We hire out take-out robots and cutting stations to plastics moulders, and need a set of two pneumatic nippers on adjustable stands: a larger one for sprues and a smaller one for wire.
Hired sets get knocked, cleaned badly and aimed afresh at every site.

1. Volume is 1,500 sets a year. This is a mid-priced product: cost matters, but less than a stopped cell.
2. At 5 bar the edges give at least 2,744 N on the larger tool and 1,372 N on the smaller, at the root of the edge.
3. The larger cuts sprues flush, up to 10 mm in soft plastic and 6.5 mm in hard. The smaller cuts copper wire to 2.6 mm and steel wire to 2 mm.
4. Supply is filtered, oiled air at 5 to 6 bar, by one hose per tool into G1/8. The jaws open by themselves when it is vented.
5. A cut uses at most 700 and 350 cm³ of free air at 6 bar.
6. Duty is 20 cuts a minute, with a million cuts between overhauls.
7. The barrels fit our robots' 56 and 45 mm clamp rings. Our fixed brackets need two M6 holes 40 mm apart in the larger tool's rear face, and two M5 holes 30 mm apart in the smaller's.
8. Posts and stems are 20 mm, to suit our tooling kits. The stands take M5 bolts in two rows 16 mm apart, with 50 mm of slide.
9. The larger tool cuts at least 200 mm above the table when level. It aims from level to straight down, and its stand leans 45° over its own fixing. The smaller cuts within 70 mm of the table and turns all round.
10. The aim holds against a 40 N knock at the jaw tips.
11. The set weighs no more than 2.3 kg.
12. Jaws are changed on site with hand tools, without opening the air side or unbolting the stand.
13. The maker is a precision machine shop. Any forming die must earn its cost at this volume.

The designer's answer:

**What the cuts and knocks ask for**

A 56 mm barrel leaves room for a 50 mm bore, and a 45 mm barrel for a 40 mm one. At 5 bar the larger piston pushes with 0.5 × 1,963 = 982 N, and at 6 bar with 1,178 N. The edges must give 2,744 N, so force has to be gained between piston and edge.

The stand's worst load is the 40 N knock. With the larger tool level, held near mid-barrel and pointing away from a hinge at the foot, its tips lie 0.29 m from that hinge, which must hold 11.6 N m. Leaning the stand by 45° adds about 2 N m of weight.

**Gaining force inside the barrel**

The jaws cross at a pivot. Their tails are touched 78.5 mm behind it, and the edges begin 35.3 mm ahead, which gives a lever of 2.2. With that lever alone, the two tails need 2 × 2,744 × 35.3 / 78.5 = 2,470 N. At 5 bar that is a 79 mm bore, far outside the barrel.

A toggle could give the gain, but its links would be pinned to the tails inside the barrel. Changing jaws would then mean opening the tool. A hollow cone in the piston, squeezing two loose tails, lets the jaws slide out forwards.

The cone's slope sets force against air:

- 21° all the way gives only about 1,700 N at the edge.
- 11.5° all the way needs some 49 mm of stroke for 7.5° of opening a side, or about 730 cm³ of air a cut. The limit is 700.
- 21° at the mouth and 11.5° for the last 2.9° of each jaw needs 39 mm.

I take the third. The smaller tool has 24° and 11.5°, with a 28.5 mm stroke.

At 5 bar the return spring takes 127 N and the piston ring an estimated 40 N, which leaves 408 N a tail. With a friction of 0.1 the sideways force is 408 / tan(11.5° + 5.7°) = 1,320 N. After the thrust's own moment and pivot friction, the root of the edge gets about 2,800 N. The smaller tool gives about 1,410 N by the same route. The cone frees itself up to a friction of tan 11.5° = 0.2.

**Jaws that stop on each other**

When work snaps, the piston's energy has to go somewhere other than the edges. Behind each edge lies a flat land, ground in the same plane. The lands meet as the edges touch and take the blow. The piston keeps 5.5 mm of travel in hand (4.5 mm on the smaller tool) for flex and regrinding, then meets a shoulder in the bore.

The jaws are O1 tool steel, half-lapped, on a hollow 100Cr6 bush that keeps the pair together as one spare part. At 6 bar the bush carries about 5.1 kN. At the lap its section is 44 mm², so the shear is about 115 MPa. The sharp corners of a plain lap would start cracks, so each wall has a round foot of 2.5 mm radius (2 mm on the smaller tool).

The cone is a separate 100Cr6 liner pressed into an aluminium piston, because the tails' contact pressure, estimated at 1.8 to 2.7 GPa, would crush aluminium. Each tail ends in a long crown, of 25 or 18 mm radius, to spread it.

**A barrel that is squeezed from outside**

Pressure is a small load: 0.6 × 25 / 3 = 5 MPa in the larger wall. The clamp ring matters more, since it can pinch the bore. The piston therefore has 0.15 mm of play and leaves sealing to its O-ring. Two knurled bands give grip for aiming by hand, with crests kept under the barrel's surface so that they pass the ring.

A nut could also draw the jaw slot shut. The pivot pin has a shoulder 0.2 mm proud of the cheek, and the nut locks against that.

**Stands that stay where they are put**

With the larger tool level, its barrel axis stands 220 mm up: a 150 mm post, 18.5 mm of lift, flange and ear, and 51.5 mm of link and stem.

At the foot, a plain hinge with two faces under an M5 bolt holds 2 × 0.1 × 8,000 N × 4.5 mm = 7 N m, which is too little. A comb of interlocked fingers has eight faces, so the same bolt at 8 N m gives 29 N m, less what bends the fingers. I estimate 15 N m at the loosest fit.

The tilt joint must hold 40 × 0.18 = 7.2 N m. Two screws pull a steel plug against the post's ear and turn with the link. At 3 kN each they give 6,000 × 0.1 × (10.8 + 10.1) mm = 12.5 N m. Post, stem and barrels are pinched in slit bores.

The smaller tool's stem stands 11 mm deep in a plain base. An M6 set screw from the side locks it, bearing in a groove so that its mark can't jam the stem.

**Making 1,500 of each**

Bodies, caps and pistons are turned from 6061-T6. Bodies and caps are then milled and anodised; pistons are PTFE coated. Stand parts are milled from the same alloy, except the tilt joint's plug, turned from steel, and the post, which is turned from 25 mm square bar so that its flange and ear come in one piece. No casting dies are planned.

The jaws are different. The hollow over each edge is slow to mill from solid tool steel, so they are forged with grinding stock, then milled, hardened and ground. Cones, bushes and pins are turned; cones and bushes are also hardened and ground.

Springs are coiled from spring steel. O-rings, screws, washers, lock nuts and port plugs are bought.

**Air and hose**

Each cap has an axial and a radial G1/8 port joined by a 5 mm airway. One is plugged, so the hose leaves whichever way suits. The host's 3/2 valve feeds and vents it. The spring room breathes through the jaw slot. There is no wiring.

**Assembly and jaw changes**

The jaw spring goes into the lower jaw. The upper jaw comes down wide open as the bush is pressed home, and the pair is honed together. Return spring, greased piston and cap enter the body from behind. The jaws enter from the front, followed by pin, washer and nut.

A jaw change undoes only that nut and pin, and renews the grease. The smaller tool's pin draws out downwards, so its barrel must be rolled first if the nose lies over the base.

**Check against the brief**

- Volume: suits these processes. Cost and forging dies: not costed. Before release, quotes must show that forged jaws beat milled ones.
- Edge force at 5 bar: to be tested. On paper it is about 2,800 and 1,410 N at an assumed friction of 0.1. The margin is only 2 to 3%, so dry grease would use it up. A shortfall calls for a shallower cone.
- Cutting capacity: to be tested. A 10 mm sprue fits 40 mm from the pivot, but the cut starts on the steep slope with about 1,600 N. If it stalls, that slope must be eased.
- Air supply and opening when vented: met by one G1/8 hose, the jaw springs and the return springs, whose 75 and 54 N at rest beat the larger ring's estimated 40 N.
- Air use: met, about 590 and 280 cm³, or 660 and 320 cm³ if a piston runs on through its spare travel.
- Rate and life: to be tested. Tail contact pressure is the main doubt, then the jaws' necks, at an estimated 1,050 and 1,160 MPa when stalled at 6 bar. Each cut held shut can load them so, and their fatigue must be worked out before release.
- Clamp rings and rear holes: met, with barrels of 55.95 and 44.95 mm and holes 40 and 30 mm apart.
- 20 mm posts and stems, M5 rows: met, with 57.5 mm of slide.
- Larger tool's height and aim: met. However the barrel is rolled, its edges stay above 210 mm; it tilts from 6° above level to past straight down, and leans over 90°.
- Smaller tool's height and aim: met, with the edges below 67 mm however the barrel is rolled, and all round.
- 40 N knock: to be tested. The foot needs 13.6 N m against the estimated 15, and more with the stem raised or the barrel forward, so it must grip harder. The pinched post (6.8 N m) and stem (5.7) and the smaller tool's set screw (4.1) aren't worked out yet. Every joint depends on its screws being tightened properly.
- Mass: met by estimate, 2.05 kg.
- Jaw change: met, with a 7 mm spanner, a cross-head driver and, where the smaller barrel must be rolled, a 3 mm hex key.
- Bad cleaning: not shown. It can wash the cone's grease out through the jaw slot and rust the bare steel; an interval for regreasing and oiling must be settled.

design.py (build123d, millimetres) builds the pieces and their assembly, and ends with product, the parts list, where each made piece names the folder of its shop programs. Its other words: bodies: what moves as one, the first standing still; joins: how the copies of a body hold; joints: a tree, each at 0 in the pose drawn; after: joints that move first; holds_by: the pair that keeps a setting, or hand, or load; stops: copies that meet at the end of a range; followers: pushed along until they touch; springs: their two ends; order: each copy with the way it comes from, and how far; show: about six seconds of the product at work; stands: false if it is held, hung or bolted down; mounted: what a wall, door or bench holds; comes_out: pulls right out; yearly: how many are made in a year; spec: the ratings, loads, sizes and flows of such a product; turn: leaves its place by turning; drives: what moves each axis; tools: tool points with their payload; tolerances: datums, sizes and fits that matter, by piece. Part 1 of 2:

FILE: design.py
import math
from types import SimpleNamespace

from build123d import *


# Two air nippers: a 56 with flush-cutting jaws on a tilting post, and a 45 with wire jaws on a low base.
# A nipper's own frame: origin on the jaw pivot, X back along the barrel, Z along the pivot pin.

FIT = 0.05  # off a shaft that turns or is pinched
SLIP = 0.1  # off a shaft whose seat has no slit
PRESS = 0.03  # on a ground shaft in a ground bore
LEAD = 0.5  # lead-in chamfers
DRILL_POINT = 118
CLEARANCE = {4: 4.5, 5: 5.5}
PITCH = {4: 0.7, 5: 0.8, 6: 1}

# Shared by both nippers
COVE_R = 10
KNURL_DEPTH, KNURL_SUNK, KNURL_ROOT, KNURL_PITCH = 0.3, 0.1, 0.1, 2  # rolled diamond knurl; its crests stay under the barrel, to pass the clamp
EDGE_BREAK = 0.3
PIN_D, PIN_THREAD, PIN_NECK_D, PIN_NECK_L = 5, 4, 3, 1.2
PIN_FLOAT = 0.2  # the nut is run tight against the pin's shoulder, which stands so far out of the cheek that the slot is never drawn shut
PIN_HEAD_D, PIN_HEAD_H = 9, 3.5
CROSS_L, CROSS_W, CROSS_DEPTH = 5.5, 1.2, 2
SIDE_PLAY = 0.1  # jaws in the nose slot
LAP_PLAY, HEAD_FLOAT, HEAD_PLAY = 0.03, 0.03, 0.2  # ground faces keep the edges in line within 0.03
# Behind each edge, and ground in one plane with it, lies a flat land. The two lands meet as the edges touch, and take the blow.
# Between land and hub lies a round gullet.
# The cone is steep at its mouth, to close the jaws quickly, and shallow where they cut. Cone, tails, pivot and bore run in MoS2 grease.
# With a friction of 0.1 the roots of the edges give 2800 and 1410 N at 5 bar, and 3470 and 1760 N at 6.
CONE_ANGLE, CONE_WALL, CONE_SPARE = 11.5, 3, 2  # the wedge frees itself up to a friction of 0.2
TAIL_ANGLE, TAIL_NOSE_R, CROWN_SPARE = 8.5, 1, 3
STOP_STEP = 1  # the piston's own stop in the bore; it lies "reserve" past the shut jaws, for their flex and for regrinding
SPRING_PLAY, SPRING_RECESS = 1, 4  # the return spring is centred by a recess and by the skirt, and stays off the ring's track
POCKET_PLAY, POCKET_POINT, POCKET_LEAD, SEAT_L = 1, 140, 0.2, 1.7  # the jaw spring bends clear of its pockets
SEAT_GRIP, SEAT_PLAY = 0.1, 0.3  # the lower jaw grips its end coil and the upper one centres it
WIDE_OPEN = 40  # the upper jaw stands so when the bush is pressed in
HOLLOW_R, BEVEL_START, FORGE_DRAFT = 2, 2.5, 7
THREAD_PITCH = 1  # cap thread
SEAL_SEAT_L, RELIEF_W, RELIEF_DEPTH = 3, 2, 0.15
CAP_CORD, CAP_GLAND, CAP_GROOVE_W = 1.5, 1.2, 2.2
PISTON_CORD, PISTON_GLAND, PISTON_GROOVE_W = 2.5, 2.15, 3.3  # the ring runs in grease
PISTON_PLAY, PISTON_WALL = 0.15, 3.5  # the play outlasts both coats and the squeeze of the clamp
BOSS_GAP, PISTON_FLOOR = 1.5, 2.5
CAP_CHAMFER = 1
PORT_D, PORT_PITCH, PORT_CORE, PORT_DEPTH = 9.73, 0.907, 8.8, 10  # G1/8, ISO 228
PORT_DRILL_DEPTH, AIRWAY_D, PORT_ANGLE = 12, 5, 20
PLUG_L, PLUG_KEY, PLUG_SUNK = 8, 5, 0.5  # DIN 906 R1/8
MOUNT_ANGLE = 45
AIR_BAR = 6
NUT_AF, NUT_HEX_H, NUT_H = 7, 3.2, 5  # ISO 10511 M4
SOCKET_DEPTH = 11  # of the low base

N56 = SimpleNamespace(
    name="56", barrel=56, front=-10, front_d=27, nose_end=29, nose_r=78, seam=137,
    knurls=(52, 108.5), knurl_w=8, knurl_teeth=90,
    cheeks=33, cove_x=15, slot_end=16, nut_groove=None, pin_side=1, pin_proud=1.4,
    bore=50, pilot_d=25, throat_d=40, throat_x=26, seat_x=29, pocket_w=43.5, pocket_r=4.2, thread=52, seal_d=52.6,
    cap_l=21, flats=46, flats_l=14, port_x=8.5,
    spigot_l=12, hollow_d=42, mount=6, mount_pitch=40, mount_depth=12,
    thick=17, wide=35, hub=36, shank=13, opening=7.5, tip=61, tip_w=10.5, taper_x=44, crank=33, crank_angle=25,
    step=((24, 4.2), (44, 7.5), (61, 5.8)), lap_gap=0.6, lap_half=19, lap_angle=20, gullet_r=4, gullet_depth=1,
    lap_r=2.5, lap_sink=0.75,
    bevel_w=3, bevel_angle=37, cove=((8.2, 4.4), (11.4, 10.2)), rim_lean=12,
    touch_x=78.5, tail_r=6, tail_gap=1.5, crown_r=25,
    bush_d=10.5, bush_seat=9, bush_head=14, bush_head_h=2.5,
    spring_x=25, spring_reach=11.5,
    jaw_spring=SimpleNamespace(outer=7, wire=0.8, coils=14, free=29.5),  # 8 to 17 N, 300 to 610 MPa
    stroke=39, reserve=5.5, cone_x=81, mouth_angle=21, knee_r=60, skirt_d=38.5, rim_l=10, band_d=34, band_l=8, cone_press=0.06,
    lands_l=20, boss_d=34, well_d=28,
    spring=SimpleNamespace(outer=45.5, wire=2.8, coils=6, free=132),  # 75 to 127 N; it swells by 1 at most
    clamp_af=69, clamp_t=25, clamp_top=38.5, clamp_bottom=31.5, clamp_ridge=9, slit=1,
    screw=5, screw_l=20, screw_z=33, screw_seat=10.5, spot_d=10, stem_d=20 - FIT, stem_end=73.5,
    newtons=1178, cut_newtons=2744,
)
N45 = SimpleNamespace(
    name="45", barrel=45, front=-8.5, front_d=23.5, nose_end=26, nose_r=61, seam=103.5,
    knurls=(38.5, 82), knurl_w=6, knurl_teeth=72,
    cheeks=27, cove_x=11.5, slot_end=13.5, nut_groove=SimpleNamespace(wide=7.5, floor=11.2, end=7), pin_side=-1, pin_proud=0.7,
    bore=40, pilot_d=20, throat_d=32, throat_x=20.5, seat_x=23.5, pocket_w=34.5, pocket_r=3.2, thread=42, seal_d=42.6,
    cap_l=19.5, flats=38, flats_l=13, port_x=8,
    spigot_l=10, hollow_d=32, mount=5, mount_pitch=30, mount_depth=10,
    thick=12, wide=28, hub=28, shank=11, opening=9, tip=43, tip_w=3, taper_x=19, crank=30.5, crank_angle=40,
    step=None, lap_gap=0.6, lap_half=8.5, lap_angle=0, gullet_r=2.5, gullet_depth=1.7,
    lap_r=2, lap_sink=0.85,
    bevel_w=2.5, bevel_angle=45, cove=((7, 5.3), (9.3, 9.5)), rim_lean=12,
    touch_x=58.5, tail_r=4.5, tail_gap=1.2, crown_r=18,
    bush_d=9.5, bush_seat=8, bush_head=12, bush_head_h=2,
    spring_x=19.5, spring_reach=10,
    jaw_spring=SimpleNamespace(outer=5.5, wire=0.6, coils=15, free=25),  # 4 to 9 N, 250 to 580 MPa
    stroke=28.5, reserve=4.5, cone_x=61, mouth_angle=24, knee_r=30, skirt_d=30.5, rim_l=7, band_d=26.5, band_l=6, cone_press=0.05,
    lands_l=16, boss_d=26, well_d=20,
    spring=SimpleNamespace(outer=36, wire=2.2, coils=5, free=98),  # 54 to 90 N; it swells by 1 at most
    clamp_af=53, clamp_t=21, clamp_top=31, clamp_bottom=25.5, clamp_ridge=6, slit=2,
    screw=4, screw_l=16, screw_z=26.5, screw_seat=7.5, spot_d=8, stem_d=20 - SLIP, stem_end=45 + SOCKET_DEPTH,
    newtons=754, cut_newtons=1372,
)
WASHER_H = 0.8  # ISO 7089 M4
LOCK_WASHER_D, LOCK_WASHER_H = 7, 1.2  # DIN 7980 M4

# Stands: 25 mm bar and 20 mm rod, the usual end-of-arm tooling sizes
BAR, ROD, SCREW = 25, 20, 5
FOOT_T, FOOT_SCREW_X, FOOT_SLIT, HINGE_X, HINGE_HOLE = 12, 14, 1.5, 21, 5.3
FINGERS, COMB_SLOT, FINGER_Y, COMB_DEPTH = 4, 2.2, 9.2, 7.5
COMB_PLAY, FINGER_LEAD = 0.06, 0.4  # 0.04 of play once anodised; the outer fingers bed in when the bolt is first tightened
FINGER_W = COMB_SLOT - COMB_PLAY
FINGER_PITCH = FINGER_W + COMB_SLOT
SLOT_W, SLOT_PITCH, SLOT_L, SLOT_MARGIN, CORNER_R = 5.5, 16, 63, 5, 3  # for M5 bolts
HINGED_BASE_L = 82  # hinge to far end
LOW_BASE_L, LOW_BASE_T = 89, 13  # stem to far end
# A set screw in the low base's far side locks the stem; it bears in a groove, where its mark can't bind
STEM_SCREW, STEM_SCREW_L, LOCK_ANGLE, LOCK_Z, LOCK_SPOT_D, LOCK_SPOT_X = 6, 8, 35, 7.5, 6.5, 17.5
STEM_GROOVE_W, STEM_GROOVE_DEPTH, STEM_GROOVE_Z = 6, 0.4, LOCK_Z - LOW_BASE_T + SOCKET_DEPTH  # from the stem's end
POST_L, POST_LIFT, FLANGE_T, EAR_Z = 150, 1, 3.5, 14
PLUG_D, PLUG_HEAD_D, PLUG_HEAD_H, PLUG_PILOT, PLUG_GAP = 18, 22, 3, 2, 0.5
LINK_STEP, LINK_STEM, LINK_SCREW_X, LINK_END, LINK_R, LINK_SLIT, PLUG_SCREWS = 14, 27.5, 43.5, 49, 7, 1, 10.5
STAND_WASHER_H = 1  # ISO 7089 M5

# How the stands are set
FOOT_YAW, TILT, STEM_SWIVEL, BARREL_Z, BARREL_X, BARREL_ROLL, CAP_ROLL = 2, 20.5, 14.5, 51.5, 82.5, 8, 25
LOW_PLACE, LOW_YAW, LOW_SWIVEL, LOW_BARREL_X, LOW_CAP_ROLL = (44.5, -83.5), -23, 51, 59.5, 187


def sin(angle):
    return math.sin(math.radians(angle))


def cos(angle):
    return math.cos(math.radians(angle))


def tan(angle):
    return math.tan(math.radians(angle))


def point_depth(d, angle=DRILL_POINT):
    return d / 2 / tan(angle / 2)


for n in (N56, N45):
    n.radius = (n.barrel - FIT) / 2
    n.slot = n.thick + SIDE_PLAY
    n.pilot_x = n.throat_x - (n.throat_d - n.pilot_d) / 2
    n.piston_x = n.seam - n.spigot_l  # the piston's back, at rest on the cap
    n.boss_l = n.spigot_l - BOSS_GAP
    n.spring_l = n.piston_x - n.lands_l - n.seat_x
    n.stop_x = n.piston_x - n.lands_l - n.stroke - n.reserve
    # The centre of a tail's crown, with the jaws shut and open; the cone's two slopes touch the crown there
    n.crown_x, n.crown_y = n.touch_x - n.crown_r * sin(CONE_ANGLE), n.tail_gap + n.tail_r - n.crown_r * cos(CONE_ANGLE)
    open_x, open_y = n.crown_x * cos(n.opening) - n.crown_y * sin(n.opening), n.crown_x * sin(n.opening) + n.crown_y * cos(n.opening)
    n.crown_end = n.mouth_angle + n.opening + CROWN_SPARE
    n.mouth_r = open_y + n.crown_r / cos(n.mouth_angle) + (open_x - n.cone_x) * tan(n.mouth_angle)
    n.cone_l = n.touch_x + n.stroke + n.reserve + CONE_SPARE - n.cone_x
    n.end_r = n.tail_gap + n.tail_r - (n.reserve + CONE_SPARE) * tan(CONE_ANGLE)
    n.knee_x = (n.mouth_r - n.end_r - n.cone_l * tan(CONE_ANGLE)) / (tan(n.mouth_angle) - tan(CONE_ANGLE))
    n.pocket_d = n.jaw_spring.outer + POCKET_PLAY
    n.edge_x = n.crank + BEVEL_START * cos(n.crank_angle)  # where the edge begins, and the rated force is given
    # The centre of the gullet, which runs into the hub without a corner; the land begins at its rim
    n.gullet_y = n.gullet_r - n.gullet_depth
    n.gullet_x = math.sqrt((n.hub / 2 + n.gullet_r) ** 2 - n.gullet_y ** 2)
    n.land_x = n.gullet_x + math.sqrt(n.gullet_r ** 2 - n.gullet_y ** 2)
    # The middles of the reliefs along the lap's round and straight walls
    n.relief_ring, n.relief_band = n.hub / 2 + n.lap_gap - n.lap_r, n.lap_half - n.lap_r
    n.clamp_side = n.clamp_af / 2 * tan(22.5)
    n.washer_z = (n.nut_groove.floor if n.nut_groove else n.cheeks / 2) + PIN_FLOAT
    n.nut_z = n.washer_z + (LOCK_WASHER_H if n.nut_groove else WASHER_H)
    n.shank_l = n.cheeks / 2 + n.washer_z
    n.pin_l = round(n.cheeks / 2 + n.nut_z + NUT_H + n.pin_proud, 1)

MIN = (Align.CENTER, Align.CENTER, Align.MIN)
MAX = (Align.CENTER, Align.CENTER, Align.MAX)


def half_section(points, plane=Plane.XY):
    with BuildSketch(plane) as section:
        with BuildLine():
            Polyline(*points, close=True)
        make_face()
    return section.sketch


def drilled(d, depth, angle=DRILL_POINT):
    """A blind hole with its drill point, from the origin down."""
    with BuildPart() as hole:
        revolve(half_section([(0, 0), (d / 2, 0), (d / 2, -depth), (0, -depth - point_depth(d, angle))], Plane.XZ), Axis.Z)
    return hole.part


def tapped(d, core, depth, drill_depth):
    with BuildPart() as hole:
        add(drilled(core, drill_depth))
        Cylinder(d / 2, depth, align=MAX)
    return hole.part


def rims(part, radius):
    return part.edges().filter_by(GeomType.CIRCLE).filter_by(lambda e: abs(e.radius - radius) < 1e-4)


# ---------------------------------------------------------------- nipper


def bore_outline(n):
    """The inside of the body from its mouth forward, as (x, radius): seal seat, thread, relief, fine-bored cylinder, stop, spring room, recess, throat."""
    seat, thread, relief, bore = n.seal_d / 2, n.thread / 2, n.thread / 2 + RELIEF_DEPTH, n.bore / 2
    relief_x, room, recess, recess_x = n.piston_x - 1, bore - STOP_STEP, (n.spring.outer + SPRING_PLAY) / 2, n.seat_x + SPRING_RECESS
    return [
        (n.seam, seat + LEAD * tan(30)), (n.seam - LEAD, seat), (n.seam - SEAL_SEAT_L, seat), (n.seam - SEAL_SEAT_L - seat + thread, thread),
        (relief_x, thread), (relief_x, relief), (relief_x - RELIEF_W, relief), (relief_x - RELIEF_W, bore + LEAD), (relief_x - RELIEF_W - LEAD / tan(20), bore),
        (n.stop_x + STOP_STEP, bore), (n.stop_x, room), (recess_x + (room - recess) / tan(20), room), (recess_x, recess),
        (n.seat_x, recess), (n.seat_x, n.throat_d / 2), (n.throat_x, n.throat_d / 2), (n.pilot_x, n.pilot_d / 2),
    ]


def diamond(n):
    """One point of the knurl, standing on the floor of its band at +Y."""
    side, foot = (KNURL_PITCH - KNURL_ROOT) * cos(45), n.radius - KNURL_DEPTH - FIT
    with BuildPart() as point:
        with Locations(Pos(0, foot, 0) * Rot(0, 45, 0)):
            Wedge(side, n.radius - KNURL_SUNK - foot, side, *[side / 2] * 4, align=(Align.CENTER, Align.MIN, Align.CENTER))
    return point.part


def make_body(n):
    with BuildPart() as body:
        with BuildSketch():
            with BuildLine():
                RadiusArc((n.front, n.front_d / 2), (n.nose_end, n.radius), n.nose_r)
                Polyline((n.nose_end, n.radius), (n.seam - EDGE_BREAK, n.radius), (n.seam, n.radius - EDGE_BREAK), *bore_outline(n),
                         (n.pilot_x - point_depth(n.pilot_d), 0), (n.front, 0), (n.front, n.front_d / 2))
            make_face()
            with Locations(*[(x + n.knurl_w / 2, n.radius) for x in n.knurls]):
                Rectangle(n.knurl_w, 2 * KNURL_DEPTH, mode=Mode.SUBTRACT)
        revolve(axis=Axis.X)
        # Scallops
        with BuildSketch(Plane.XZ):
            with Locations(*[(n.cove_x + COVE_R - n.barrel / 2, side * (n.cheeks + n.barrel) / 2) for side in (1, -1)]):
                RectangleRounded(n.barrel, n.barrel, COVE_R)
        extrude(amount=n.barrel, both=True, mode=Mode.SUBTRACT)
        # Jaw slot with its lead-in, and the pocket behind it that lets the tails through
        with BuildSketch(Plane.YZ.offset(n.slot_end)):
            Rectangle(n.barrel, n.slot)
        extrude(amount=n.front - n.slot_end, mode=Mode.SUBTRACT)
        mouth = [(n.front, n.slot / 2 + LEAD), (n.front + LEAD, n.slot / 2), (n.front + LEAD, -n.slot / 2), (n.front, -n.slot / 2 - LEAD)]
        extrude(half_section(mouth, Plane.XZ), n.radius, both=True, mode=Mode.SUBTRACT)
        with BuildSketch(Plane.YZ.offset(n.slot_end)):
            RectangleRounded(n.pocket_w, n.slot, n.pocket_r)
        extrude(amount=n.throat_x - n.slot_end, mode=Mode.SUBTRACT)
        with Locations(Plane((0, 0, n.pin_side * n.cheeks / 2), z_dir=(0, 0, n.pin_side))):
            CounterSinkHole(PIN_D / 2, PIN_D / 2 + LEAD, n.barrel, 90)
        if n.nut_groove:
            with BuildSketch(Plane.XY.offset(n.nut_groove.floor)):
                with Locations((n.nut_groove.end - n.barrel / 2, 0)):
                    SlotOverall(n.barrel, n.nut_groove.wide)
            extrude(amount=n.radius, mode=Mode.SUBTRACT)
        # Two knurled bands, in staggered rows
        rows = [(x + row * KNURL_PITCH / 2, row % 2 / 2) for x in n.knurls for row in range(1, 2 * n.knurl_w // KNURL_PITCH)]
        with Locations(*[Pos(x, 0, 0) * Rot((k + shift) * 360 / n.knurl_teeth, 0, 0) for x, shift in rows for k in range(n.knurl_teeth)]):
            add(diamond(n))
    return body.part


def cap_outline(n):
    """The outside of the cap from the spigot's end back, as (x, radius); the seam is at x = 0."""
    thread, groove = n.thread / 2, n.seal_d / 2 - CAP_GLAND
    return [
        (-n.spigot_l, thread - THREAD_PITCH), (THREAD_PITCH - n.spigot_l, thread), (-CAP_GROOVE_W, thread), (-CAP_GROOVE_W, groove), (0, groove),
        (0, n.radius), (n.cap_l - CAP_CHAMFER, n.radius), (n.cap_l, n.radius - CAP_CHAMFER),
    ]


def side_port(n):
    way = Vector(0, -cos(PORT_ANGLE), sin(PORT_ANGLE))
    return Plane(Vector(n.port_x, 0, 0) + way * n.radius, x_dir=(1, 0, 0), z_dir=way)


def make_cap(n):
    with BuildPart() as cap:
        revolve(half_section([*cap_outline(n), (n.cap_l, 0), (0, 0), (0, n.hollow_d / 2), (-n.spigot_l, n.hollow_d / 2)]), Axis.X)
        back = Plane.YZ.offset(n.cap_l)
        # Spanner flats
        with BuildSketch(back):
            with GridLocations(0, n.flats + n.barrel, 1, 2):
                Rectangle(n.barrel, n.barrel)
        extrude(amount=-n.flats_l, mode=Mode.SUBTRACT)
        # Two G1/8 inlets, joined by the airway
        with Locations(back, side_port(n)):
            add(tapped(PORT_D, PORT_CORE, PORT_DEPTH, PORT_DRILL_DEPTH), mode=Mode.SUBTRACT)
        with Locations(back):
            Cylinder(AIRWAY_D / 2, n.cap_l, align=MAX, mode=Mode.SUBTRACT)
            with PolarLocations(n.mount_pitch / 2, 2, MOUNT_ANGLE):
                add(tapped(n.mount, n.mount - PITCH[n.mount], n.mount_depth, n.mount_depth + 3 * PITCH[n.mount]), mode=Mode.SUBTRACT)
        with Locations(side_port(n)):
            add(drilled(AIRWAY_D, n.radius), mode=Mode.SUBTRACT)
    return cap.part


def cone_outlines(n):
    """Outside and inside of the wedge cone from its mouth back, as (x, radius); inside: mouth, both ends of the knee's arc, small end."""
    def shallow(x):
        return n.end_r + (n.cone_l - x) * tan(CONE_ANGLE)

    band, band_end = (n.band_d + n.cone_press) / 2, n.rim_l + n.band_l
    outside = [
        (0, n.skirt_d / 2 - EDGE_BREAK), (EDGE_BREAK, n.skirt_d / 2), (n.rim_l, n.skirt_d / 2), (n.rim_l, band), (band_end - LEAD, band), (band_end, band - LEAD * tan(30)),
        (band_end, shallow(band_end) + CONE_WALL), (n.cone_l, n.end_r + CONE_WALL),
    ]
    blend = n.knee_r * tan((n.mouth_angle - CONE_ANGLE) / 2)
    start, end = n.knee_x - blend * cos(n.mouth_angle), n.knee_x + blend * cos(CONE_ANGLE)
    return outside, [(0, n.mouth_r), (start, n.mouth_r - start * tan(n.mouth_angle)), (end, shallow(end)), (n.cone_l, n.end_r)]


def make_cone(n):
    """The hardened wedge in the piston's mouth"""
    outside, inside = cone_outlines(n)
    with BuildPart() as cone:
        with BuildSketch():
            with BuildLine():
                Polyline(inside[1], inside[0], *outside, inside[3], inside[2])
                RadiusArc(inside[2], inside[1], n.knee_r)
            make_face()
        revolve(axis=Axis.X)
    return cone.part


def piston_outlines(n):
    """Outside and inside of the piston from its mouth back, as (x, radius); x = 0 is the face that rests on the cap."""
    mouth, land, band = n.cone_x + n.rim_l - n.piston_x, (n.bore - PISTON_PLAY) / 2, n.band_d / 2
    outside = [
        (mouth, n.skirt_d / 2), (-n.lands_l, n.skirt_d / 2), (-n.lands_l, land - STOP_STEP), (STOP_STEP - n.lands_l, land), (-LEAD, land), (0, land - LEAD),
        (0, n.boss_d / 2), (n.boss_l - LEAD, n.boss_d / 2), (n.boss_l, n.boss_d / 2 - LEAD),
    ]
    inside = [
        (mouth, band + LEAD), (mouth + LEAD, band), (-PISTON_WALL, band),
        (-PISTON_WALL, n.well_d / 2), (n.boss_l - PISTON_FLOOR, n.well_d / 2),
    ]
    return outside, inside


def make_piston(n):
    """A cup with a spring skirt, two lands and a ring groove; the front land's chamfer meets the stop"""
    outside, inside = piston_outlines(n)
    with BuildPart() as piston:
        with BuildSketch():
            add(half_section([*outside, (n.boss_l, 0), (n.boss_l - PISTON_FLOOR, 0), *inside[::-1]]))
            with Locations((-n.lands_l / 2, n.bore / 2)):
                Rectangle(PISTON_GROOVE_W, 2 * PISTON_GLAND, mode=Mode.SUBTRACT)
        revolve(axis=Axis.X)
    return piston.part


def make_spring(spring, length):
    """A compression spring as fitted"""
    with BuildPart() as coil:
        with BuildSketch():
            Circle(spring.outer / 2)
            Circle(spring.outer / 2 - spring.wire, mode=Mode.SUBTRACT)
        extrude(amount=length)
    return coil.part


# A jaw is drawn shut, its edge on y = 0. side is where its head lies: -1 for the upper jaw, 1 for the lower; its tail crosses over.


def jaw_back(n):
    """The flat, sloping back that lies against the work: X along the edge to the pivot, Z into the jaw."""
    return Plane((-n.crank, 0, -n.thick / 2), x_dir=(cos(n.crank_angle), 0, -sin(n.crank_angle)), z_dir=(sin(n.crank_angle), 0, cos(n.crank_angle)))


def jaw_section(n, distance):
    """Square to the edge, so far from its root: X is the jaw's y, Y the height over the back."""
    back = jaw_back(n)
    return Plane(back.origin - back.x_dir * distance, x_dir=(0, 1, 0), z_dir=back.x_dir)


def jaw_plan(n, side, shank):
    """Head, hub and the square shank of the tail, seen along the pivot."""
    half = n.wide / 2
    on_hub = Vector(-n.gullet_x, -side * n.gullet_y).normalized() * n.hub / 2
    with BuildSketch() as plan:
        with BuildLine():
            edge = Polyline((-n.tip, side * n.tip_w), (-n.tip, 0), (-n.land_x, 0))
            ThreePointArc(edge @ 1, (-n.gullet_x, side * n.gullet_depth), on_hub)
            flank = Polyline(on_hub, (0, 0), (0, side * half), (-n.taper_x, side * half))
            TangentArc(flank @ 1, edge @ 0, tangent=(-1, 0))
        make_face()
        Circle(n.hub / 2)
        with Locations((shank / 2, -side * (half + n.tail_gap) / 2)):
            Rectangle(shank, half - n.tail_gap)
        Rectangle(2 * n.tip, n.wide, mode=Mode.INTERSECT)
    return plan.sketch


def jaw_lap(n, side):
    """Where the jaw gives half its thickness to the other, out to the middle of the reliefs."""
    with BuildSketch(Plane.XY.offset(-side * LAP_PLAY / 2)) as lap:
        Circle(n.relief_ring)
        Rectangle(2 * n.relief_band, 2 * n.wide, rotation=-side * n.lap_angle)
    return lap.sketch


def lap_reliefs(n, side):
    """Each wall of the lap has a round foot, sunk so that it clears the other hub and lets the wheel run out"""
    def section(middle, y=0):
        with BuildSketch(Plane.XZ.offset(y)) as relief:
            with Locations((middle, side * ((n.thick - LAP_PLAY) / 2 - n.lap_sink))):
                SlotOverall(n.thick, 2 * n.lap_r, rotation=90)
        return relief.sketch

    with BuildPart() as reliefs:
        if n.relief_ring > n.relief_band:
            revolve(section(n.relief_ring), Axis.Z)
            start = math.sqrt(n.relief_ring ** 2 - n.relief_band ** 2)
            for way in (1, -1):
                for end in (1, -1):
                    extrude(section(way * n.relief_band, end * start), end * n.wide, dir=(0, -1, 0))
        else:
            for way in (1, -1):
                extrude(section(way * n.relief_band), n.wide, both=True)
    return reliefs.part


def tail_point(n, angle, stock=0.0):
    """Where the end of a tail slopes by that angle, as (x, radius): on the crown, and past its end on the nose."""
    on_crown, inner = min(angle, n.crown_end), n.crown_r - TAIL_NOSE_R
    return (n.crown_x + inner * sin(on_crown) + (TAIL_NOSE_R + stock) * sin(angle),
            n.crown_y - n.tail_gap + inner * cos(on_crown) + (TAIL_NOSE_R + stock) * cos(angle))


def jaw_tail(n, side):
    """A cone that ends in the long crown on which the piston bears, with 1.8 to 2.7 GPa at 6 bar"""
    start, knuckle, end = (tail_point(n, angle) for angle in (TAIL_ANGLE, n.crown_end, 90))
    with BuildPart() as tail:
        with BuildSketch(Plane((0, -side * n.tail_gap, 0))):
            with BuildLine():
                Polyline(end, (end[0], 0), (0, 0), (0, start[1] + start[0] * tan(TAIL_ANGLE)), start)
                RadiusArc(start, knuckle, n.crown_r)
                RadiusArc(knuckle, end, TAIL_NOSE_R)
            make_face()
        revolve(axis=Axis((0, -side * n.tail_gap, 0), (1, 0, 0)))
    return tail.part


def jaw_hollow(n, side, reach=2.0):
    """The forged hollow over the edge; it runs on by reach past the inner face."""
    floor, (belly, rim) = n.bevel_w * tan(n.bevel_angle), n.cove
    top = (rim[0] + n.wide * tan(n.rim_lean), rim[1] + n.wide)
    with BuildPart() as hollow:
        with BuildSketch(jaw_section(n, 0)):
            with BuildLine():
                Polyline(*[(side * y, z) for y, z in (rim, top, (-reach, top[1]), (-reach, floor), (n.bevel_w, floor))])
                ThreePointArc(*[(side * y, z) for y, z in ((n.bevel_w, floor), belly, rim)])
            make_face()
        extrude(amount=n.tip, dir=-jaw_back(n).x_dir)
        wall = hollow.faces().sort_by(Axis((0, 0, 0), jaw_back(n).x_dir))[-1]
        fillet(wall.edges().sort_by(Axis((0, 0, 0), jaw_back(n).z_dir)).filter_by(lambda e: max(side * v.Y for v in e.vertices()) > 0)[:3], HOLLOW_R)
    return hollow.part


def jaw_step(n, stock=0.0):
    """What a stepped jaw loses on top: a shoulder, a forged ledge, and the slope to the tip, on which stock may be left."""
    root, knee, end = [(-x, z) for x, z in n.step]
    slope = [knee, end] if not stock else [knee, (knee[0] - 1, knee[1] + stock - 0.1), (end[0], end[1] + stock)]
    with BuildSketch(Plane.XZ) as step:
        with BuildLine():
            Polyline((root[0] + (n.thick - root[1]) * tan(FORGE_DRAFT), n.thick), root, *slope, (-2 * n.tip, slope[-1][1]), (-2 * n.tip, n.thick), close=True)
        make_face()
        fillet(step.vertices().sort_by(Axis.Y)[0], 1)
    return step.sketch


def spring_seat(n, side):
    """The floor of the jaw spring's pocket, which is square to the spring when the jaws stand open."""
    return Plane(Rot(0, 0, side * n.opening) * Plane((n.spring_x, -side * n.spring_reach, 0), z_dir=(0, side, 0)).location)


def seat_d(n, side):
    return n.jaw_spring.outer + (SEAT_PLAY if side < 0 else -SEAT_GRIP)


def pocket_mouth(n):
    """How far over the pocket's floor its lead-in begins, just under the lowest point of its rim."""
    return n.spring_reach - n.tail_gap / cos(n.opening) - (n.spring_x + n.pocket_d / 2) * tan(n.opening) - POCKET_LEAD


def make_jaw(n, side):
    half = n.wide / 2
    with BuildPart() as jaw:
        add(jaw_tail(n, side))
        with Locations((0, -side * (half + n.tail_gap) / 2, 0)):
            Box(4 * n.touch_x, half - n.tail_gap, n.thick, mode=Mode.INTERSECT)
        extrude(jaw_plan(n, side, n.shank), n.thick / 2, both=True)
        extrude(jaw_lap(n, side), side * n.thick, mode=Mode.SUBTRACT)
        add(lap_reliefs(n, side), rotation=(0, 0, -side * n.lap_angle), mode=Mode.SUBTRACT)
        # Sloping back, stepped top, hollow and the bevel of the edge
        split(bisect_by=jaw_back(n), keep=Keep.TOP)
        if n.step:
            extrude(jaw_step(n), n.wide, both=True, mode=Mode.SUBTRACT)
        add(jaw_hollow(n, side), mode=Mode.SUBTRACT)
        wide, slope = n.bevel_w + 1, tan(n.bevel_angle)
        bevel = half_section([(-side, -slope), (side * wide, wide * slope), (-side, wide * slope)], jaw_section(n, BEVEL_START))
        extrude(bevel, n.tip, dir=-jaw_back(n).x_dir, mode=Mode.SUBTRACT)
        # The bush runs in the upper jaw and is tight in the lower
        if side < 0:
            with Locations((0, 0, n.thick / 2)):
                CounterBoreHole(n.bush_d / 2, (n.bush_head + HEAD_PLAY) / 2, n.bush_head_h + FIT + HEAD_FLOAT)
        else:
            Hole(n.bush_seat / 2)
        chamfer(rims(jaw, (n.bush_d if side < 0 else n.bush_seat) / 2).sort_by(Axis.Z)[-1], EDGE_BREAK)
        # Spring pocket: a seat for the end coil, room to bend, and a lead-in
        with Locations(spring_seat(n, side)):
            Cylinder(seat_d(n, side) / 2, n.spring_reach, align=MIN, mode=Mode.SUBTRACT)
            with Locations((0, 0, pocket_mouth(n))):
                add(drilled(n.pocket_d, pocket_mouth(n) - SEAT_L, POCKET_POINT), mode=Mode.SUBTRACT)
                Cone(n.pocket_d / 2, n.pocket_d / 2 + 2 * tan(30), 2, align=MIN, mode=Mode.SUBTRACT)
    return jaw.part


def bush_outline(n):
    """The outside of the jaw bush from its foot up, as (radius, z)."""
    seat, journal, head, top = (n.bush_seat + PRESS) / 2, (n.bush_d - FIT) / 2, n.bush_head / 2, n.thick / 2 - FIT
    return [
        (seat - LEAD * tan(30), -top), (seat, LEAD - top), (seat, -LAP_PLAY / 2), (journal, -LAP_PLAY / 2),
        (journal, top - n.bush_head_h), (head, top - n.bush_head_h), (head, top),
    ]


def make_jaw_bush(n):
    """The hollow pivot that keeps the jaws together as one spare part"""
    outline = bush_outline(n)
    with BuildPart() as bush:
        revolve(half_section([*outline, (PIN_D / 2, outline[-1][1]), (PIN_D / 2, outline[0][1])], Plane.XZ), Axis.Z)
        chamfer(rims(bush, PIN_D / 2), LEAD)
    return bush.part


def pin_outline(n):
    """The pivot pin from its tip up, as (radius, z); z = 0 is under the head."""
    thread, neck, shank, head = PIN_THREAD / 2, PIN_NECK_D / 2, (PIN_D - FIT) / 2, PIN_HEAD_D / 2
    return [
        (thread - LEAD, -n.pin_l), (thread, LEAD - n.pin_l), (thread, -n.shank_l - PIN_NECK_L), (neck, -n.shank_l - PIN_NECK_L), (neck, -n.shank_l),
        (shank, -n.shank_l), (shank, 0), (head, 0), (head, PIN_HEAD_H - LEAD), (head - LEAD, PIN_HEAD_H),
    ]


def make_pivot_pin(n):
    with BuildPart() as pin:
        revolve(half_section([(0, -n.pin_l), *pin_outline(n), (0, PIN_HEAD_H)], Plane.XZ), Axis.Z)
        # Cross recess, with a flat floor
        with BuildSketch(Plane.XY.offset(PIN_HEAD_H)):
            SlotOverall(CROSS_L, CROSS_W)
            SlotOverall(CROSS_L, CROSS_W, rotation=90)
        extrude(amount=-CROSS_DEPTH, mode=Mode.SUBTRACT)
    return pin.part


# ---------------------------------------------------------------- stands


def clamp_outline(n):
    """One half of the octagon from the top down, as (y, z)."""
    half, corner = n.clamp_af / 2, n.clamp_af / 2 + n.clamp_side
    return [(corner - n.clamp_top, n.clamp_top), (half, n.clamp_side), (half, -n.clamp_side), (corner - n.clamp_bottom, -n.clamp_bottom)]


def make_clamp(n):
    """A slit octagonal ring on a stem; origin on the barrel's axis, the pinch screw's head toward -Y."""
    ridge = (n.clamp_t - n.clamp_ridge) / 2
    with BuildPart() as clamp:
        with BuildSketch(Plane.YZ):
            add(half_section(clamp_outline(n) + [(-y, z) for y, z in clamp_outline(n)[::-1]]))
            Circle(n.barrel / 2, mode=Mode.SUBTRACT)
        extrude(amount=n.clamp_t / 2, both=True)
        chamfer(rims(clamp, n.barrel / 2), LEAD)
        for end in (1, -1):
            corner = [(end * n.clamp_t / 2, n.clamp_top - ridge), (end * n.clamp_t / 2, n.clamp_top), (end * n.clamp_ridge / 2, n.clamp_top)]
            extrude(half_section(corner, Plane.XZ), n.clamp_af, both=True, mode=Mode.SUBTRACT)
        with Locations((0, 0, -n.clamp_bottom)):
            Cylinder(n.stem_d / 2, n.stem_end - n.clamp_bottom, align=MAX)
        chamfer(clamp.edges().sort_by(Axis.Z)[0], 2 * LEAD)
        # Slit and pinch screw
        Box(n.clamp_t, n.slit, n.clamp_top, align=MIN, mode=Mode.SUBTRACT)
        with Locations(Plane((0, 0, n.screw_z), z_dir=(0, -1, 0))):
            Cylinder(n.screw / 2, n.clamp_af, mode=Mode.SUBTRACT)
            Cylinder(CLEARANCE[n.screw] / 2, n.clamp_af, align=MIN, mode=Mode.SUBTRACT)
            with Locations((0, 0, n.screw_seat)):
                Cylinder(n.spot_d / 2, n.clamp_af, align=MIN, mode=Mode.SUBTRACT)
        if n is N45:
            with BuildSketch(Plane.XY.offset(STEM_GROOVE_Z - n.stem_end)):
                Circle(ROD)
                Circle(n.stem_d / 2 - STEM_GROOVE_DEPTH, mode=Mode.SUBTRACT)
            extrude(amount=STEM_GROOVE_W / 2, both=True, mode=Mode.SUBTRACT)
    return clamp.part


def link_side():
    with BuildSketch(Plane.XZ) as side:
        Rectangle(LINK_END, BAR, align=(Align.MIN, Align.CENTER))
        fillet(side.vertices().group_by(Axis.X)[-1], LINK_R)
        Circle(BAR / 2)
    return side.sketch


def make_link():
    """Origin on the tilt axis, X toward the stem; the tongue lies on the -Y side of the post's ear."""
    with BuildPart() as link:
        extrude(link_side(), BAR / 2, both=True)
        with Locations((LINK_STEP, 0, 0)):
            Box(2 * BAR, BAR, BAR, align=(Align.MAX, Align.MIN, Align.CENTER), mode=Mode.SUBTRACT)
        with Locations((LINK_STEM, 0, 0)):
            Cylinder(ROD / 2, BAR, mode=Mode.SUBTRACT)
            chamfer(rims(link, ROD / 2).sort_by(Axis.Z)[-1], LEAD)
            Box(BAR, LINK_SLIT, BAR, align=(Align.MIN, Align.CENTER, Align.CENTER), mode=Mode.SUBTRACT)
        with Locations(Plane.XZ):
            Cylinder(PLUG_D / 2, PLUG_PILOT + PLUG_GAP, align=MIN, mode=Mode.SUBTRACT)
            with Locations((-PLUG_SCREWS / 2, 0), (PLUG_SCREWS / 2, 0), (LINK_SCREW_X, 0)):
                Cylinder(CLEARANCE[SCREW] / 2, BAR, align=MIN, mode=Mode.SUBTRACT)
            with Locations((LINK_SCREW_X, 0)):
                Cylinder(SCREW / 2, BAR, mode=Mode.SUBTRACT)
    return link.part


def plug_outline():
    """The tilt plug from its small end up, as (radius, z); z = 0 is under the head."""
    shank, head, length = (PLUG_D - SLIP) / 2, PLUG_HEAD_D / 2 - 0.2, BAR / 2 - PLUG_HEAD_H + PLUG_PILOT
    return [(shank - LEAD, -length), (shank, LEAD - length), (shank, 0), (head, 0), (head, PLUG_HEAD_H - LEAD), (head - LEAD, PLUG_HEAD_H)]


def make_tilt_plug():
    """Turns with the link; its two screws squeeze the ear between its head and the link"""
    outline = plug_outline()
    with BuildPart() as plug:
        revolve(half_section([(0, outline[0][1]), *outline, (0, PLUG_HEAD_H)], Plane.XZ), Axis.Z)
        with GridLocations(PLUG_SCREWS, 0, 2, 1):
            Hole(SCREW / 2)
    return plug.part


def make_post():
    """Origin at the lower end."""
    with BuildPart() as post:
        Cylinder((ROD - FIT) / 2, POST_L, align=MIN)
        chamfer(post.edges().sort_by(Axis.Z)[0], 2 * LEAD)
        with Locations((0, 0, POST_L)):
            Box(BAR, BAR, FLANGE_T, align=MIN)
        ear = Plane((0, BAR / 2, POST_L + FLANGE_T + EAR_Z), x_dir=(-1, 0, 0), z_dir=(0, 1, 0))
        with BuildSketch(ear):
            Circle(BAR / 2)
            Rectangle(BAR, EAR_Z, align=(Align.CENTER, Align.MAX))
        extrude(amount=-BAR / 2)
        with Locations(ear):
            CounterBoreHole(PLUG_D / 2, PLUG_HEAD_D / 2, PLUG_HEAD_H)
        chamfer(rims(post, PLUG_D / 2).sort_by(Axis.Y)[-1], LEAD)
    return post.part


def finger_ys():
    return [FINGER_Y - k * FINGER_PITCH for k in range(FINGERS)]


def finger():
    """A finger of the foot from above, with the lead-in at its tip; origin on the hinge."""
    with BuildSketch() as plan:
        with Locations((FOOT_T / 2 + FINGER_LEAD, 0)):
            Rectangle(BAR, FINGER_W, align=(Align.MAX, Align.CENTER))
        chamfer(plan.vertices().group_by(Axis.X)[-1], 2 * FINGER_LEAD)
    return plan.sketch


def make_foot():
    """Origin under the post's axis."""
    with BuildPart() as foot:
        with BuildSketch(Plane.XZ):
            with Locations(((HINGE_X - FOOT_SCREW_X) / 2, FOOT_T / 2)):
                SlotCenterToCenter(HINGE_X + FOOT_SCREW_X, FOOT_T)
        extrude(amount=BAR / 2, both=True)
        # Comb
        with BuildSketch():
            with Locations((HINGE_X, 0)):
                Rectangle(2 * COMB_DEPTH, BAR)
            with Locations(*[(HINGE_X, y) for y in finger_ys()]):
                add(finger(), mode=Mode.SUBTRACT)
        extrude(amount=FOOT_T, mode=Mode.SUBTRACT)
        Cylinder(ROD / 2, FOOT_T, align=MIN, mode=Mode.SUBTRACT)
        chamfer(rims(foot, ROD / 2).sort_by(Axis.Z)[-1], LEAD)
        Box(BAR, FOOT_SLIT, FOOT_T, align=(Align.MAX, Align.CENTER, Align.MIN), mode=Mode.SUBTRACT)
        with Locations(Plane((-FOOT_SCREW_X, 0, FOOT_T / 2), z_dir=(0, 1, 0))):
            Cylinder(SCREW / 2, BAR, mode=Mode.SUBTRACT)
            Cylinder(CLEARANCE[SCREW] / 2, BAR, align=MIN, mode=Mode.SUBTRACT)
        with Locations(Plane((HINGE_X, 0, FOOT_T / 2), z_dir=(0, 1, 0))):
            Cylinder(HINGE_HOLE / 2, BAR, mode=Mode.SUBTRACT)
    return foot.part


def slot_centres(length):
    end = length - SLOT_MARGIN - SLOT_W / 2
    return [((end - SLOT_L + SLOT_W, y), (end, y)) for y in (SLOT_PITCH / 2, -SLOT_PITCH / 2)]


def bolt_slots(length):
    with BuildSketch() as slots:
        with Locations(*[((a[0] + b[0]) / 2, a[1]) for a, b in slot_centres(length)]):
            SlotOverall(SLOT_L, SLOT_W)
    return slots.sketch


def make_hinged_base():
    """Origin under the hinge."""
    with BuildPart() as base:
        with BuildSketch(Plane.XZ):
            Rectangle(HINGED_BASE_L, FOOT_T, align=(Align.MIN, Align.MIN))
            with Locations((0, FOOT_T / 2)):
                Circle(FOOT_T / 2)
        extrude(amount=BAR / 2, both=True)
        fillet(base.edges().filter_by(Axis.Z).group_by(Axis.X)[-1], CORNER_R)
        with BuildSketch():
            add(bolt_slots(HINGED_BASE_L))
            with Locations(*[(0, y) for y in finger_ys()]):
                Rectangle(2 * COMB_DEPTH, COMB_SLOT)
        extrude(amount=FOOT_T, mode=Mode.SUBTRACT)
        # The bolt passes the thin fingers and is threaded into the thick one
        with Locations(Plane((0, finger_ys()[-1], FOOT_T / 2), z_dir=(0, 1, 0))):
            Cylinder(SCREW / 2, 2 * BAR, mode=Mode.SUBTRACT)
            Cylinder(HINGE_HOLE / 2, BAR, align=MIN, mode=Mode.SUBTRACT)
    return base.part


def low_base_plan():
    with BuildSketch() as plan:
        Rectangle(LOW_BASE_L, BAR, align=(Align.MIN, Align.CENTER))
        fillet(plan.vertices().group_by(Axis.X)[-1], CORNER_R)
        Circle(BAR / 2)
    return plan.sketch


def lock_axis(distance):
    """Square to the stem's set screw, so far out from the stem's axis."""
    out = Vector(cos(LOCK_ANGLE), sin(LOCK_ANGLE), 0)
    return Plane(Vector(0, 0, LOCK_Z) + out * distance, x_dir=(0, 0, 1), z_dir=out)


def make_low_base():
    """Origin under the stem's axis."""
    with BuildPart() as base:
        extrude(low_base_plan(), LOW_BASE_T)
        with Locations((0, 0, LOW_BASE_T)):
            Hole(ROD / 2, SOCKET_DEPTH)
        chamfer(base.edges().group_by(Axis.Z)[-1], LEAD)
        extrude(bolt_slots(LOW_BASE_L), LOW_BASE_T, mode=Mode.SUBTRACT)
        with Locations(lock_axis(LOCK_SPOT_X)):
            Cylinder(STEM_SCREW / 2, LOCK_SPOT_X, align=MAX, mode=Mode.SUBTRACT)
            Cylinder(LOCK_SPOT_D / 2, BAR, align=MIN, mode=Mode.SUBTRACT)
    return base.part


# ---------------------------------------------------------------- bought parts


def hex_socket(key, z):
    with BuildSketch(Plane.XY.offset(z)) as socket:
        RegularPolygon(key / 2, 6, major_radius=False)
    return socket.sketch


def make_cap_screw(d, length):
    """ISO 4762"""
    head = {4: 7, 5: 8.5}[d]
    with BuildPart() as screw:
        Cylinder(head / 2, d, align=MIN)
        Cylinder(d / 2, length, align=MAX)
        chamfer([screw.edges().sort_by(Axis.Z)[k] for k in (0, -1)], d / 10)
        extrude(hex_socket(d - 1, d), -0.55 * d, mode=Mode.SUBTRACT)
    return screw.part


def make_stem_screw():
    """ISO 4026 M6"""
    with BuildPart() as screw:
        Cylinder(STEM_SCREW / 2, STEM_SCREW_L, align=MAX)
        chamfer(screw.edges().sort_by(Axis.Z)[0], STEM_SCREW / 10)
        extrude(hex_socket(STEM_SCREW / 2, 0), -STEM_SCREW / 2, mode=Mode.SUBTRACT)
    return screw.part


def make_washer(bore, outside, thick):
    with BuildPart() as washer:
        Cylinder(outside / 2, thick, align=MIN)
        Hole(bore / 2)
    return washer.part


def make_lock_nut():
    """ISO 10511 M4; it is tightened to 1.5 N m, and the pin's shoulder keeps the jaws free"""
    flat, corner = NUT_AF / 2, NUT_AF / 2 / cos(30)
    edge = (corner - flat) * tan(30)
    with BuildPart() as nut:
        extrude(hex_socket(NUT_AF, 0), NUT_H)
        outline = [(PIN_THREAD / 2, 0), (flat - 0.1, 0), (corner, edge), (corner, NUT_HEX_H - edge), (flat - 0.2, NUT_HEX_H), (flat - 0.2, NUT_H - LEAD), (flat - 0.7, NUT_H), (PIN_THREAD / 2, NUT_H)]
        revolve(half_section(outline, Plane.XZ), Axis.Z, mode=Mode.INTERSECT)
    return nut.part


def make_port_plug():
    """DIN 906 R1/8; its taper is drawn straight"""
    with BuildPart() as plug:
        Cylinder(PORT_D / 2, PLUG_L, align=MAX)
        chamfer(plug.edges().filter_by(GeomType.CIRCLE), LEAD)
        extrude(hex_socket(PLUG_KEY, 0), -4, mode=Mode.SUBTRACT)
    return plug.part


def make_o_ring(bore, cord):
    """Drawn round and unstretched, so that it reaches into the floor of its groove"""
    with BuildPart() as ring:
        Torus((bore + cord) / 2, cord / 2)
    return ring.part

# ---------------------------------------------------------------- assembly

ALONG_X, HEAD_FRONT, HEAD_BACK, FLIPPED = Rot(0, 90, 0), Rot(90, 0, 0), Rot(-90, 0, 0), Rot(180, 0, 0)
FOOT = Rot(0, 0, FOOT_YAW)
HINGE = FOOT * Pos(HINGE_X, 0, FOOT_T / 2)
LINK = Pos(0, 0, POST_LIFT + POST_L + FLANGE_T + EAR_Z) * Rot(0, -TILT, 0)
LOW_BASE = Pos(*LOW_PLACE, 0) * Rot(0, 0, LOW_YAW)
LOCK = LOW_BASE * lock_axis(N45.stem_d / 2 - STEM_GROOVE_DEPTH + STEM_SCREW_L).location
N56.clamp = LINK * Pos(LINK_STEM, 0, BARREL_Z) * Rot(0, 0, STEM_SWIVEL)
N56.frame = N56.clamp * Rot(BARREL_ROLL, 0, 0) * Pos(-BARREL_X, 0, 0)
N56.cap = N56.frame * Pos(N56.seam, 0, 0) * Rot(CAP_ROLL, 0, 0)
N56.pin = N56.frame
N45.clamp = LOW_BASE * Pos(0, 0, LOW_BASE_T - SOCKET_DEPTH + N45.stem_end) * Rot(0, 0, LOW_SWIVEL + 180)
N45.frame = N45.clamp * Rot(0, 0, 180) * Pos(-LOW_BARREL_X, 0, 0)
N45.cap = N45.frame * Pos(N45.seam, 0, 0) * Rot(LOW_CAP_ROLL, 0, 0)
N45.pin = N45.frame * FLIPPED

if __name__ == "__main__":
    big, small = N56, N45
    screw, washer = make_cap_screw(SCREW, BAR), make_washer(5.3, 10, STAND_WASHER_H)
    nut, plug = make_lock_nut(), make_port_plug()
    link_screws = [LINK * Pos(x, -BAR / 2, 0) * HEAD_FRONT for x in (-PLUG_SCREWS / 2, PLUG_SCREWS / 2, LINK_SCREW_X)]
    assembly = Compound(children=[
        FOOT * Pos(HINGE_X, 0, 0) * make_hinged_base(),  # Hinged base-1
        FOOT * make_foot(),  # Foot-1
        Pos(0, 0, POST_LIFT) * make_post(),  # Post-1
        LINK * make_link(),  # Link-1
        LINK * Pos(0, BAR / 2 - PLUG_HEAD_H, 0) * HEAD_BACK * make_tilt_plug(),  # Tilt plug-1
        HINGE * Pos(0, BAR / 2, 0) * HEAD_BACK * screw,  # Screw M5-1
        FOOT * Pos(-FOOT_SCREW_X, BAR / 2, FOOT_T / 2) * HEAD_BACK * screw,  # Screw M5-2
        *[place * Pos(0, 0, STAND_WASHER_H) * screw for place in link_screws],  # Screw M5
        *[place * washer for place in link_screws],  # Washer M5
        big.clamp * make_clamp(big),  # Clamp 56-1
        big.clamp * Pos(0, -big.screw_seat, big.screw_z) * HEAD_FRONT * make_cap_screw(big.screw, big.screw_l),  # Clamp screw 56-1
        big.frame * make_body(big),  # Body 56-1
        big.cap * make_cap(big),  # Cap 56-1
        big.cap * Pos(-CAP_GROOVE_W / 2, 0, 0) * ALONG_X * make_o_ring(big.bore, CAP_CORD),  # Cap ring 56-1
        big.cap * side_port(big).location * Pos(0, 0, -PLUG_SUNK) * plug,  # Port plug-1
        big.frame * Pos(big.piston_x, 0, 0) * make_piston(big),  # Piston 56-1
        big.frame * Pos(big.piston_x - big.lands_l / 2, 0, 0) * ALONG_X * make_o_ring(big.bore - 2 * PISTON_CORD, PISTON_CORD),  # Piston ring 56-1
        big.frame * Pos(big.cone_x, 0, 0) * make_cone(big),  # Cone 56-1
        big.frame * Pos(big.seat_x, 0, 0) * ALONG_X * make_spring(big.spring, big.spring_l),  # Return spring 56-1
        big.frame * Rot(0, 0, big.opening) * make_jaw(big, -1),  # Upper jaw 56-1
        big.frame * Rot(0, 0, -big.opening) * make_jaw(big, 1),  # Lower jaw 56-1
        big.frame * make_jaw_bush(big),  # Jaw bush 56-1
        big.frame * Pos(big.spring_x, big.spring_reach, 0) * HEAD_FRONT * make_spring(big.jaw_spring, 2 * big.spring_reach),  # Jaw spring 56-1
        big.pin * Pos(0, 0, big.cheeks / 2) * make_pivot_pin(big),  # Pivot pin 56-1
        big.pin * FLIPPED * Pos(0, 0, big.washer_z) * make_washer(4.3, 9, WASHER_H),  # Washer M4-1
        big.pin * FLIPPED * Pos(0, 0, big.nut_z) * nut,  # Lock nut-1
        LOW_BASE * make_low_base(),  # Low base-1
        LOCK * make_stem_screw(),  # Stem screw-1
        small.clamp * make_clamp(small),  # Clamp 45-1
        small.clamp * Pos(0, -small.screw_seat, small.screw_z) * HEAD_FRONT * make_cap_screw(small.screw, small.screw_l),  # Clamp screw 45-1
        small.frame * make_body(small),  # Body 45-1
        small.cap * make_cap(small),  # Cap 45-1
        small.cap * Pos(-CAP_GROOVE_W / 2, 0, 0) * ALONG_X * make_o_ring(small.bore, CAP_CORD),  # Cap ring 45-1
        small.cap * side_port(small).location * Pos(0, 0, -PLUG_SUNK) * plug,  # Port plug-2
        small.frame * Pos(small.piston_x, 0, 0) * make_piston(small),  # Piston 45-1
        small.frame * Pos(small.piston_x - small.lands_l / 2, 0, 0) * ALONG_X * make_o_ring(small.bore - 2 * PISTON_CORD, PISTON_CORD),  # Piston ring 45-1
        small.frame * Pos(small.cone_x, 0, 0) * make_cone(small),  # Cone 45-1
        small.frame * Pos(small.seat_x, 0, 0) * ALONG_X * make_spring(small.spring, small.spring_l),  # Return spring 45-1
        small.frame * Rot(0, 0, small.opening) * make_jaw(small, -1),  # Upper jaw 45-1
        small.frame * Rot(0, 0, -small.opening) * make_jaw(small, 1),  # Lower jaw 45-1
        small.frame * make_jaw_bush(small),  # Jaw bush 45-1
        small.frame * Pos(small.spring_x, small.spring_reach, 0) * HEAD_FRONT * make_spring(small.jaw_spring, 2 * small.spring_reach),  # Jaw spring 45-1
        small.pin * Pos(0, 0, small.cheeks / 2) * make_pivot_pin(small),  # Pivot pin 45-1
        small.pin * FLIPPED * Pos(0, 0, small.washer_z) * make_washer(4.1, LOCK_WASHER_D, LOCK_WASHER_H),  # Lock washer-1
        small.pin * FLIPPED * Pos(0, 0, small.nut_z) * nut,  # Lock nut-2
    ])


def at(place, x=0, y=0, z=0):
    return list((place * Pos(x, y, z)).position)


def way(place, x, y, z):
    return list((place * Pos(x, y, z)).position - place.position)


def made(name, material, finish, **more):
    return {name: {"folder": name.lower().replace(" ", "_"), "material": material, "finish": finish, **more}}


def thread(male, d, pitch, start, end):
    return {"male": male, "d": d, "pitch": pitch, "from": start, "to": end}


ALUMINIUM, BLACK, ORANGE = "aluminium 6061-T6", "#232426 anodised aluminium", "#f0961e anodised aluminium"


def nipper_pieces(n):
    s = n.name
    return {
        **made(f"Body {s}", ALUMINIUM, ORANGE, threads=[thread(False, n.thread, THREAD_PITCH, [n.seam - SEAL_SEAT_L, 0, 0], [n.piston_x - 1, 0, 0])]),
        **made(f"Cap {s}", ALUMINIUM, BLACK, threads=[thread(True, n.thread, THREAD_PITCH, [-n.spigot_l, 0, 0], [-CAP_GROOVE_W, 0, 0])]),
        **made(f"Piston {s}", ALUMINIUM, "dark grey PTFE"),
        **made(f"Cone {s}", "bearing steel 100Cr6", "steel"),
        **made(f"Return spring {s}", "spring steel", "blackened steel"),
        **made(f"Upper jaw {s}", "tool steel O1", "steel"),
        **made(f"Lower jaw {s}", "tool steel O1", "steel"),
        **made(f"Jaw bush {s}", "bearing steel 100Cr6", "steel"),
        **made(f"Jaw spring {s}", "spring steel", "blackened steel"),
        **made(f"Pivot pin {s}", "alloy steel 42CrMo4", "blackened steel", threads=[thread(True, PIN_THREAD, PITCH[PIN_THREAD], [0, 0, -n.pin_l], [0, 0, -n.shank_l - PIN_NECK_L])]),
        **made(f"Clamp {s}", ALUMINIUM, BLACK),
        f"Clamp screw {s}": {"bought": f"ISO4762 M{n.screw}x{n.screw_l}", "finish": "stainless steel"},
        f"Cap ring {s}": {"bought": f"ORING {n.bore}x{CAP_CORD}", "material": "rubber NBR"},
        f"Piston ring {s}": {"bought": f"ORING {n.bore - 2 * PISTON_CORD:g}x{PISTON_CORD}", "material": "rubber NBR"},
    }


def copies(n, *names):
    return [f"{name} {n.name}-1" for name in names]


def nipper_bodies(n, k, washer):
    s = n.name
    return {
        f"barrel {s}": [*copies(n, "Body", "Cap", "Cap ring", "Return spring", "Pivot pin"), f"Port plug-{k}", f"Lock nut-{k}", washer],
        f"piston {s}": copies(n, "Piston", "Piston ring", "Cone"),
        f"upper jaw {s}": copies(n, "Upper jaw"),
        f"lower jaw {s}": copies(n, "Lower jaw", "Jaw bush", "Jaw spring"),
    }


def nipper_joints(n):
    s = n.name
    return [
        {"name": f"barrel {s}", "type": "turn-slide", "on": f"clamp {s}", "moves": f"barrel {s}", "at": at(n.clamp), "axis": way(n.frame, 1, 0, 0),
         "range": {"slide": [-90, 160], "turn": [-180, 180]}, "comes_out": True, "holds_by": copies(n, "Clamp", "Body")},
        # The round piston is also free to turn, which changes nothing
        {"name": f"piston {s}", "type": "slide", "on": f"barrel {s}", "moves": f"piston {s}", "at": at(n.frame, n.piston_x - n.lands_l / 2), "axis": way(n.frame, -1, 0, 0), "range": [0, n.stroke]},
        {"name": f"upper jaw {s}", "type": "hinge", "on": f"barrel {s}", "moves": f"upper jaw {s}", "at": at(n.frame), "axis": way(n.frame, 0, 0, -1), "range": [0, n.opening]},
        {"name": f"lower jaw {s}", "type": "hinge", "on": f"barrel {s}", "moves": f"lower jaw {s}", "at": at(n.frame), "axis": way(n.frame, 0, 0, 1), "range": [0, n.opening]},
    ]


def nipper_springs(n):
    s = n.name
    return [
        {"copy": f"Return spring {s}-1", "from": [f"barrel {s}", at(n.frame, n.seat_x)], "to": [f"piston {s}", at(n.frame, n.seat_x + n.spring_l)]},
        {"copy": f"Jaw spring {s}-1", "from": [f"upper jaw {s}", at(n.frame, n.spring_x, n.spring_reach)], "to": [f"lower jaw {s}", at(n.frame, n.spring_x, -n.spring_reach)]},
    ]


def pivot_tolerances(n):
    """The nut's face of the nose and the pin's shoulder, each from the face on which the pin's head seats."""
    return {
        f"Body {n.name}": {"features": [{"at": [PIN_D, 0, -n.pin_side * (n.washer_z - PIN_FLOAT)], "place": 0.1}]},
        f"Pivot pin {n.name}": {"features": [{"at": [PIN_THREAD / 2, 0, -n.shank_l], "place": 0.05}]},
    }


def put(copy, place=None, direction=None, travel=None):
    return {"put": [copy], **({"from": way(place, *direction), "travel": travel} if place else {})}


def nipper_order(n, k, washer):
    s, back, front, up, down = n.name, (1, 0, 0), (-1, 0, 0), (0, 0, 1), (0, 0, -1)
    return [
        {"group": f"upper jaw {s}", "steps": [put(f"Upper jaw {s}-1"), put(f"Jaw bush {s}-1", n.frame, up, n.thick + 5)]},
        {"group": f"jaws {s}", "steps": [
            put(f"Lower jaw {s}-1"),
            put(f"Jaw spring {s}-1", n.frame, (0, 1, 0), n.wide),
            # The upper jaw comes down wide open, clear of the spring, as its bush is pressed home; it is then swung shut, and the set is honed as a pair
            {**put(f"@upper jaw {s}", n.frame, up, n.thick + 5), "turn": {"at": at(n.frame), "axis": way(n.frame, *up), "angle": WIDE_OPEN - n.opening}},
        ]},
        {"group": f"piston {s}", "steps": [put(f"Piston {s}-1"), put(f"Cone {s}-1", n.frame, front, n.cone_l), put(f"Piston ring {s}-1", n.frame, back, n.lands_l + 5)]},
        {"group": f"cap {s}", "steps": [put(f"Cap {s}-1"), put(f"Cap ring {s}-1", n.frame, front, n.spigot_l + 5), put(f"Port plug-{k}", n.cap * side_port(n).location, up, 12)]},
        {"group": f"nipper {s}", "steps": [
            put(f"Body {s}-1"),
            put(f"Return spring {s}-1", n.frame, back, n.seam),
            put(f"@piston {s}", n.frame, back, n.seam - n.cone_x + 5),
            put(f"@cap {s}", n.frame, back, n.spigot_l + 5),
            put(f"@jaws {s}", n.frame, front, n.touch_x + 25),
            put(f"Pivot pin {s}-1", n.pin, up, n.pin_l + 5),
            put(washer, n.pin, down, 15),
            put(f"Lock nut-{k}", n.pin, down, 15),
        ]},
    ]


WORLD = Pos(0, 0, 0)
LEAN_RANGE = [-102.5, 93.5]  # until the foot, or the post, lies on the base
TILT_RANGE = [-27, 92.5]  # until the link lies on the flange, or a jaw on the post
CUT = [{"move": {f"piston {n.name}": n.stroke * shut for n in (N56, N45)}, "seconds": 0.5} for shut in (1, 0)]
AIM = {"lean": 8, "post.turn": 25, "tilt": 20, "stem 56.slide": 8, "stem 56.turn": 20, "barrel 56.slide": -8, "barrel 56.turn": 80,
       "swivel 45": 20, "barrel 45.slide": -6, "barrel 45.turn": -90}
product = {
    "name": "Pneumatic nippers 56 and 45 on adjustable stands",
    "yearly": 1500,
    "pieces": {
        **nipper_pieces(N56),
        **nipper_pieces(N45),
        **made("Hinged base", ALUMINIUM, BLACK),
        **made("Foot", ALUMINIUM, BLACK),
        **made("Post", ALUMINIUM, BLACK),
        **made("Link", ALUMINIUM, BLACK),
        **made("Tilt plug", "free-cutting steel 11SMnPb30", "blackened steel"),
        **made("Low base", ALUMINIUM, BLACK),
        # The hinge bolt is tightened to 8 N m, which shuts the whole comb; the four others, of the same stock, to 3 N m
        "Screw M5": {"bought": f"ISO4762 M{SCREW}x{BAR} 10.9", "finish": "zinc steel"},
        "Stem screw": {"bought": f"ISO4026 M{STEM_SCREW}x{STEM_SCREW_L}", "finish": "stainless steel"},
        "Washer M5": {"bought": "ISO7089 M5", "finish": "stainless steel"},
        "Washer M4": {"bought": "ISO7089 M4", "finish": "zinc steel"},
        "Lock washer": {"bought": "spring lock washer DIN 7980 M4", "material": "spring steel", "finish": "blackened steel", "grams": 0.2},
        "Lock nut": {"bought": "ISO10511 M4", "finish": "zinc steel"},
        "Port plug": {"bought": "socket pipe plug DIN 906 R1/8, sealant coated", "material": "steel", "finish": "blackened steel", "grams": 3,
                      "threads": [thread(True, PORT_D, PORT_PITCH, [0, 0, 0], [0, 0, -PLUG_L])]},
    },
    "bodies": {
        "bases": ["Hinged base-1", "Screw M5-1", "Low base-1", "Stem screw-1"],
        "foot": ["Foot-1", "Screw M5-2"],
        "post": ["Post-1"],
        "link": ["Link-1", "Tilt plug-1", "Screw M5-3", "Screw M5-4", "Screw M5-5", "Washer M5-1", "Washer M5-2", "Washer M5-3"],
        "clamp 56": ["Clamp 56-1", "Clamp screw 56-1"],
        **nipper_bodies(N56, 1, "Washer M4-1"),
        "clamp 45": ["Clamp 45-1", "Clamp screw 45-1"],
        **nipper_bodies(N45, 2, "Lock washer-1"),
    },
    "joins": [[*copies(n, *pair), "press"] for n in (N56, N45) for pair in (("Cone", "Piston"), ("Jaw bush", "Lower jaw"), ("Jaw spring", "Lower jaw"))],
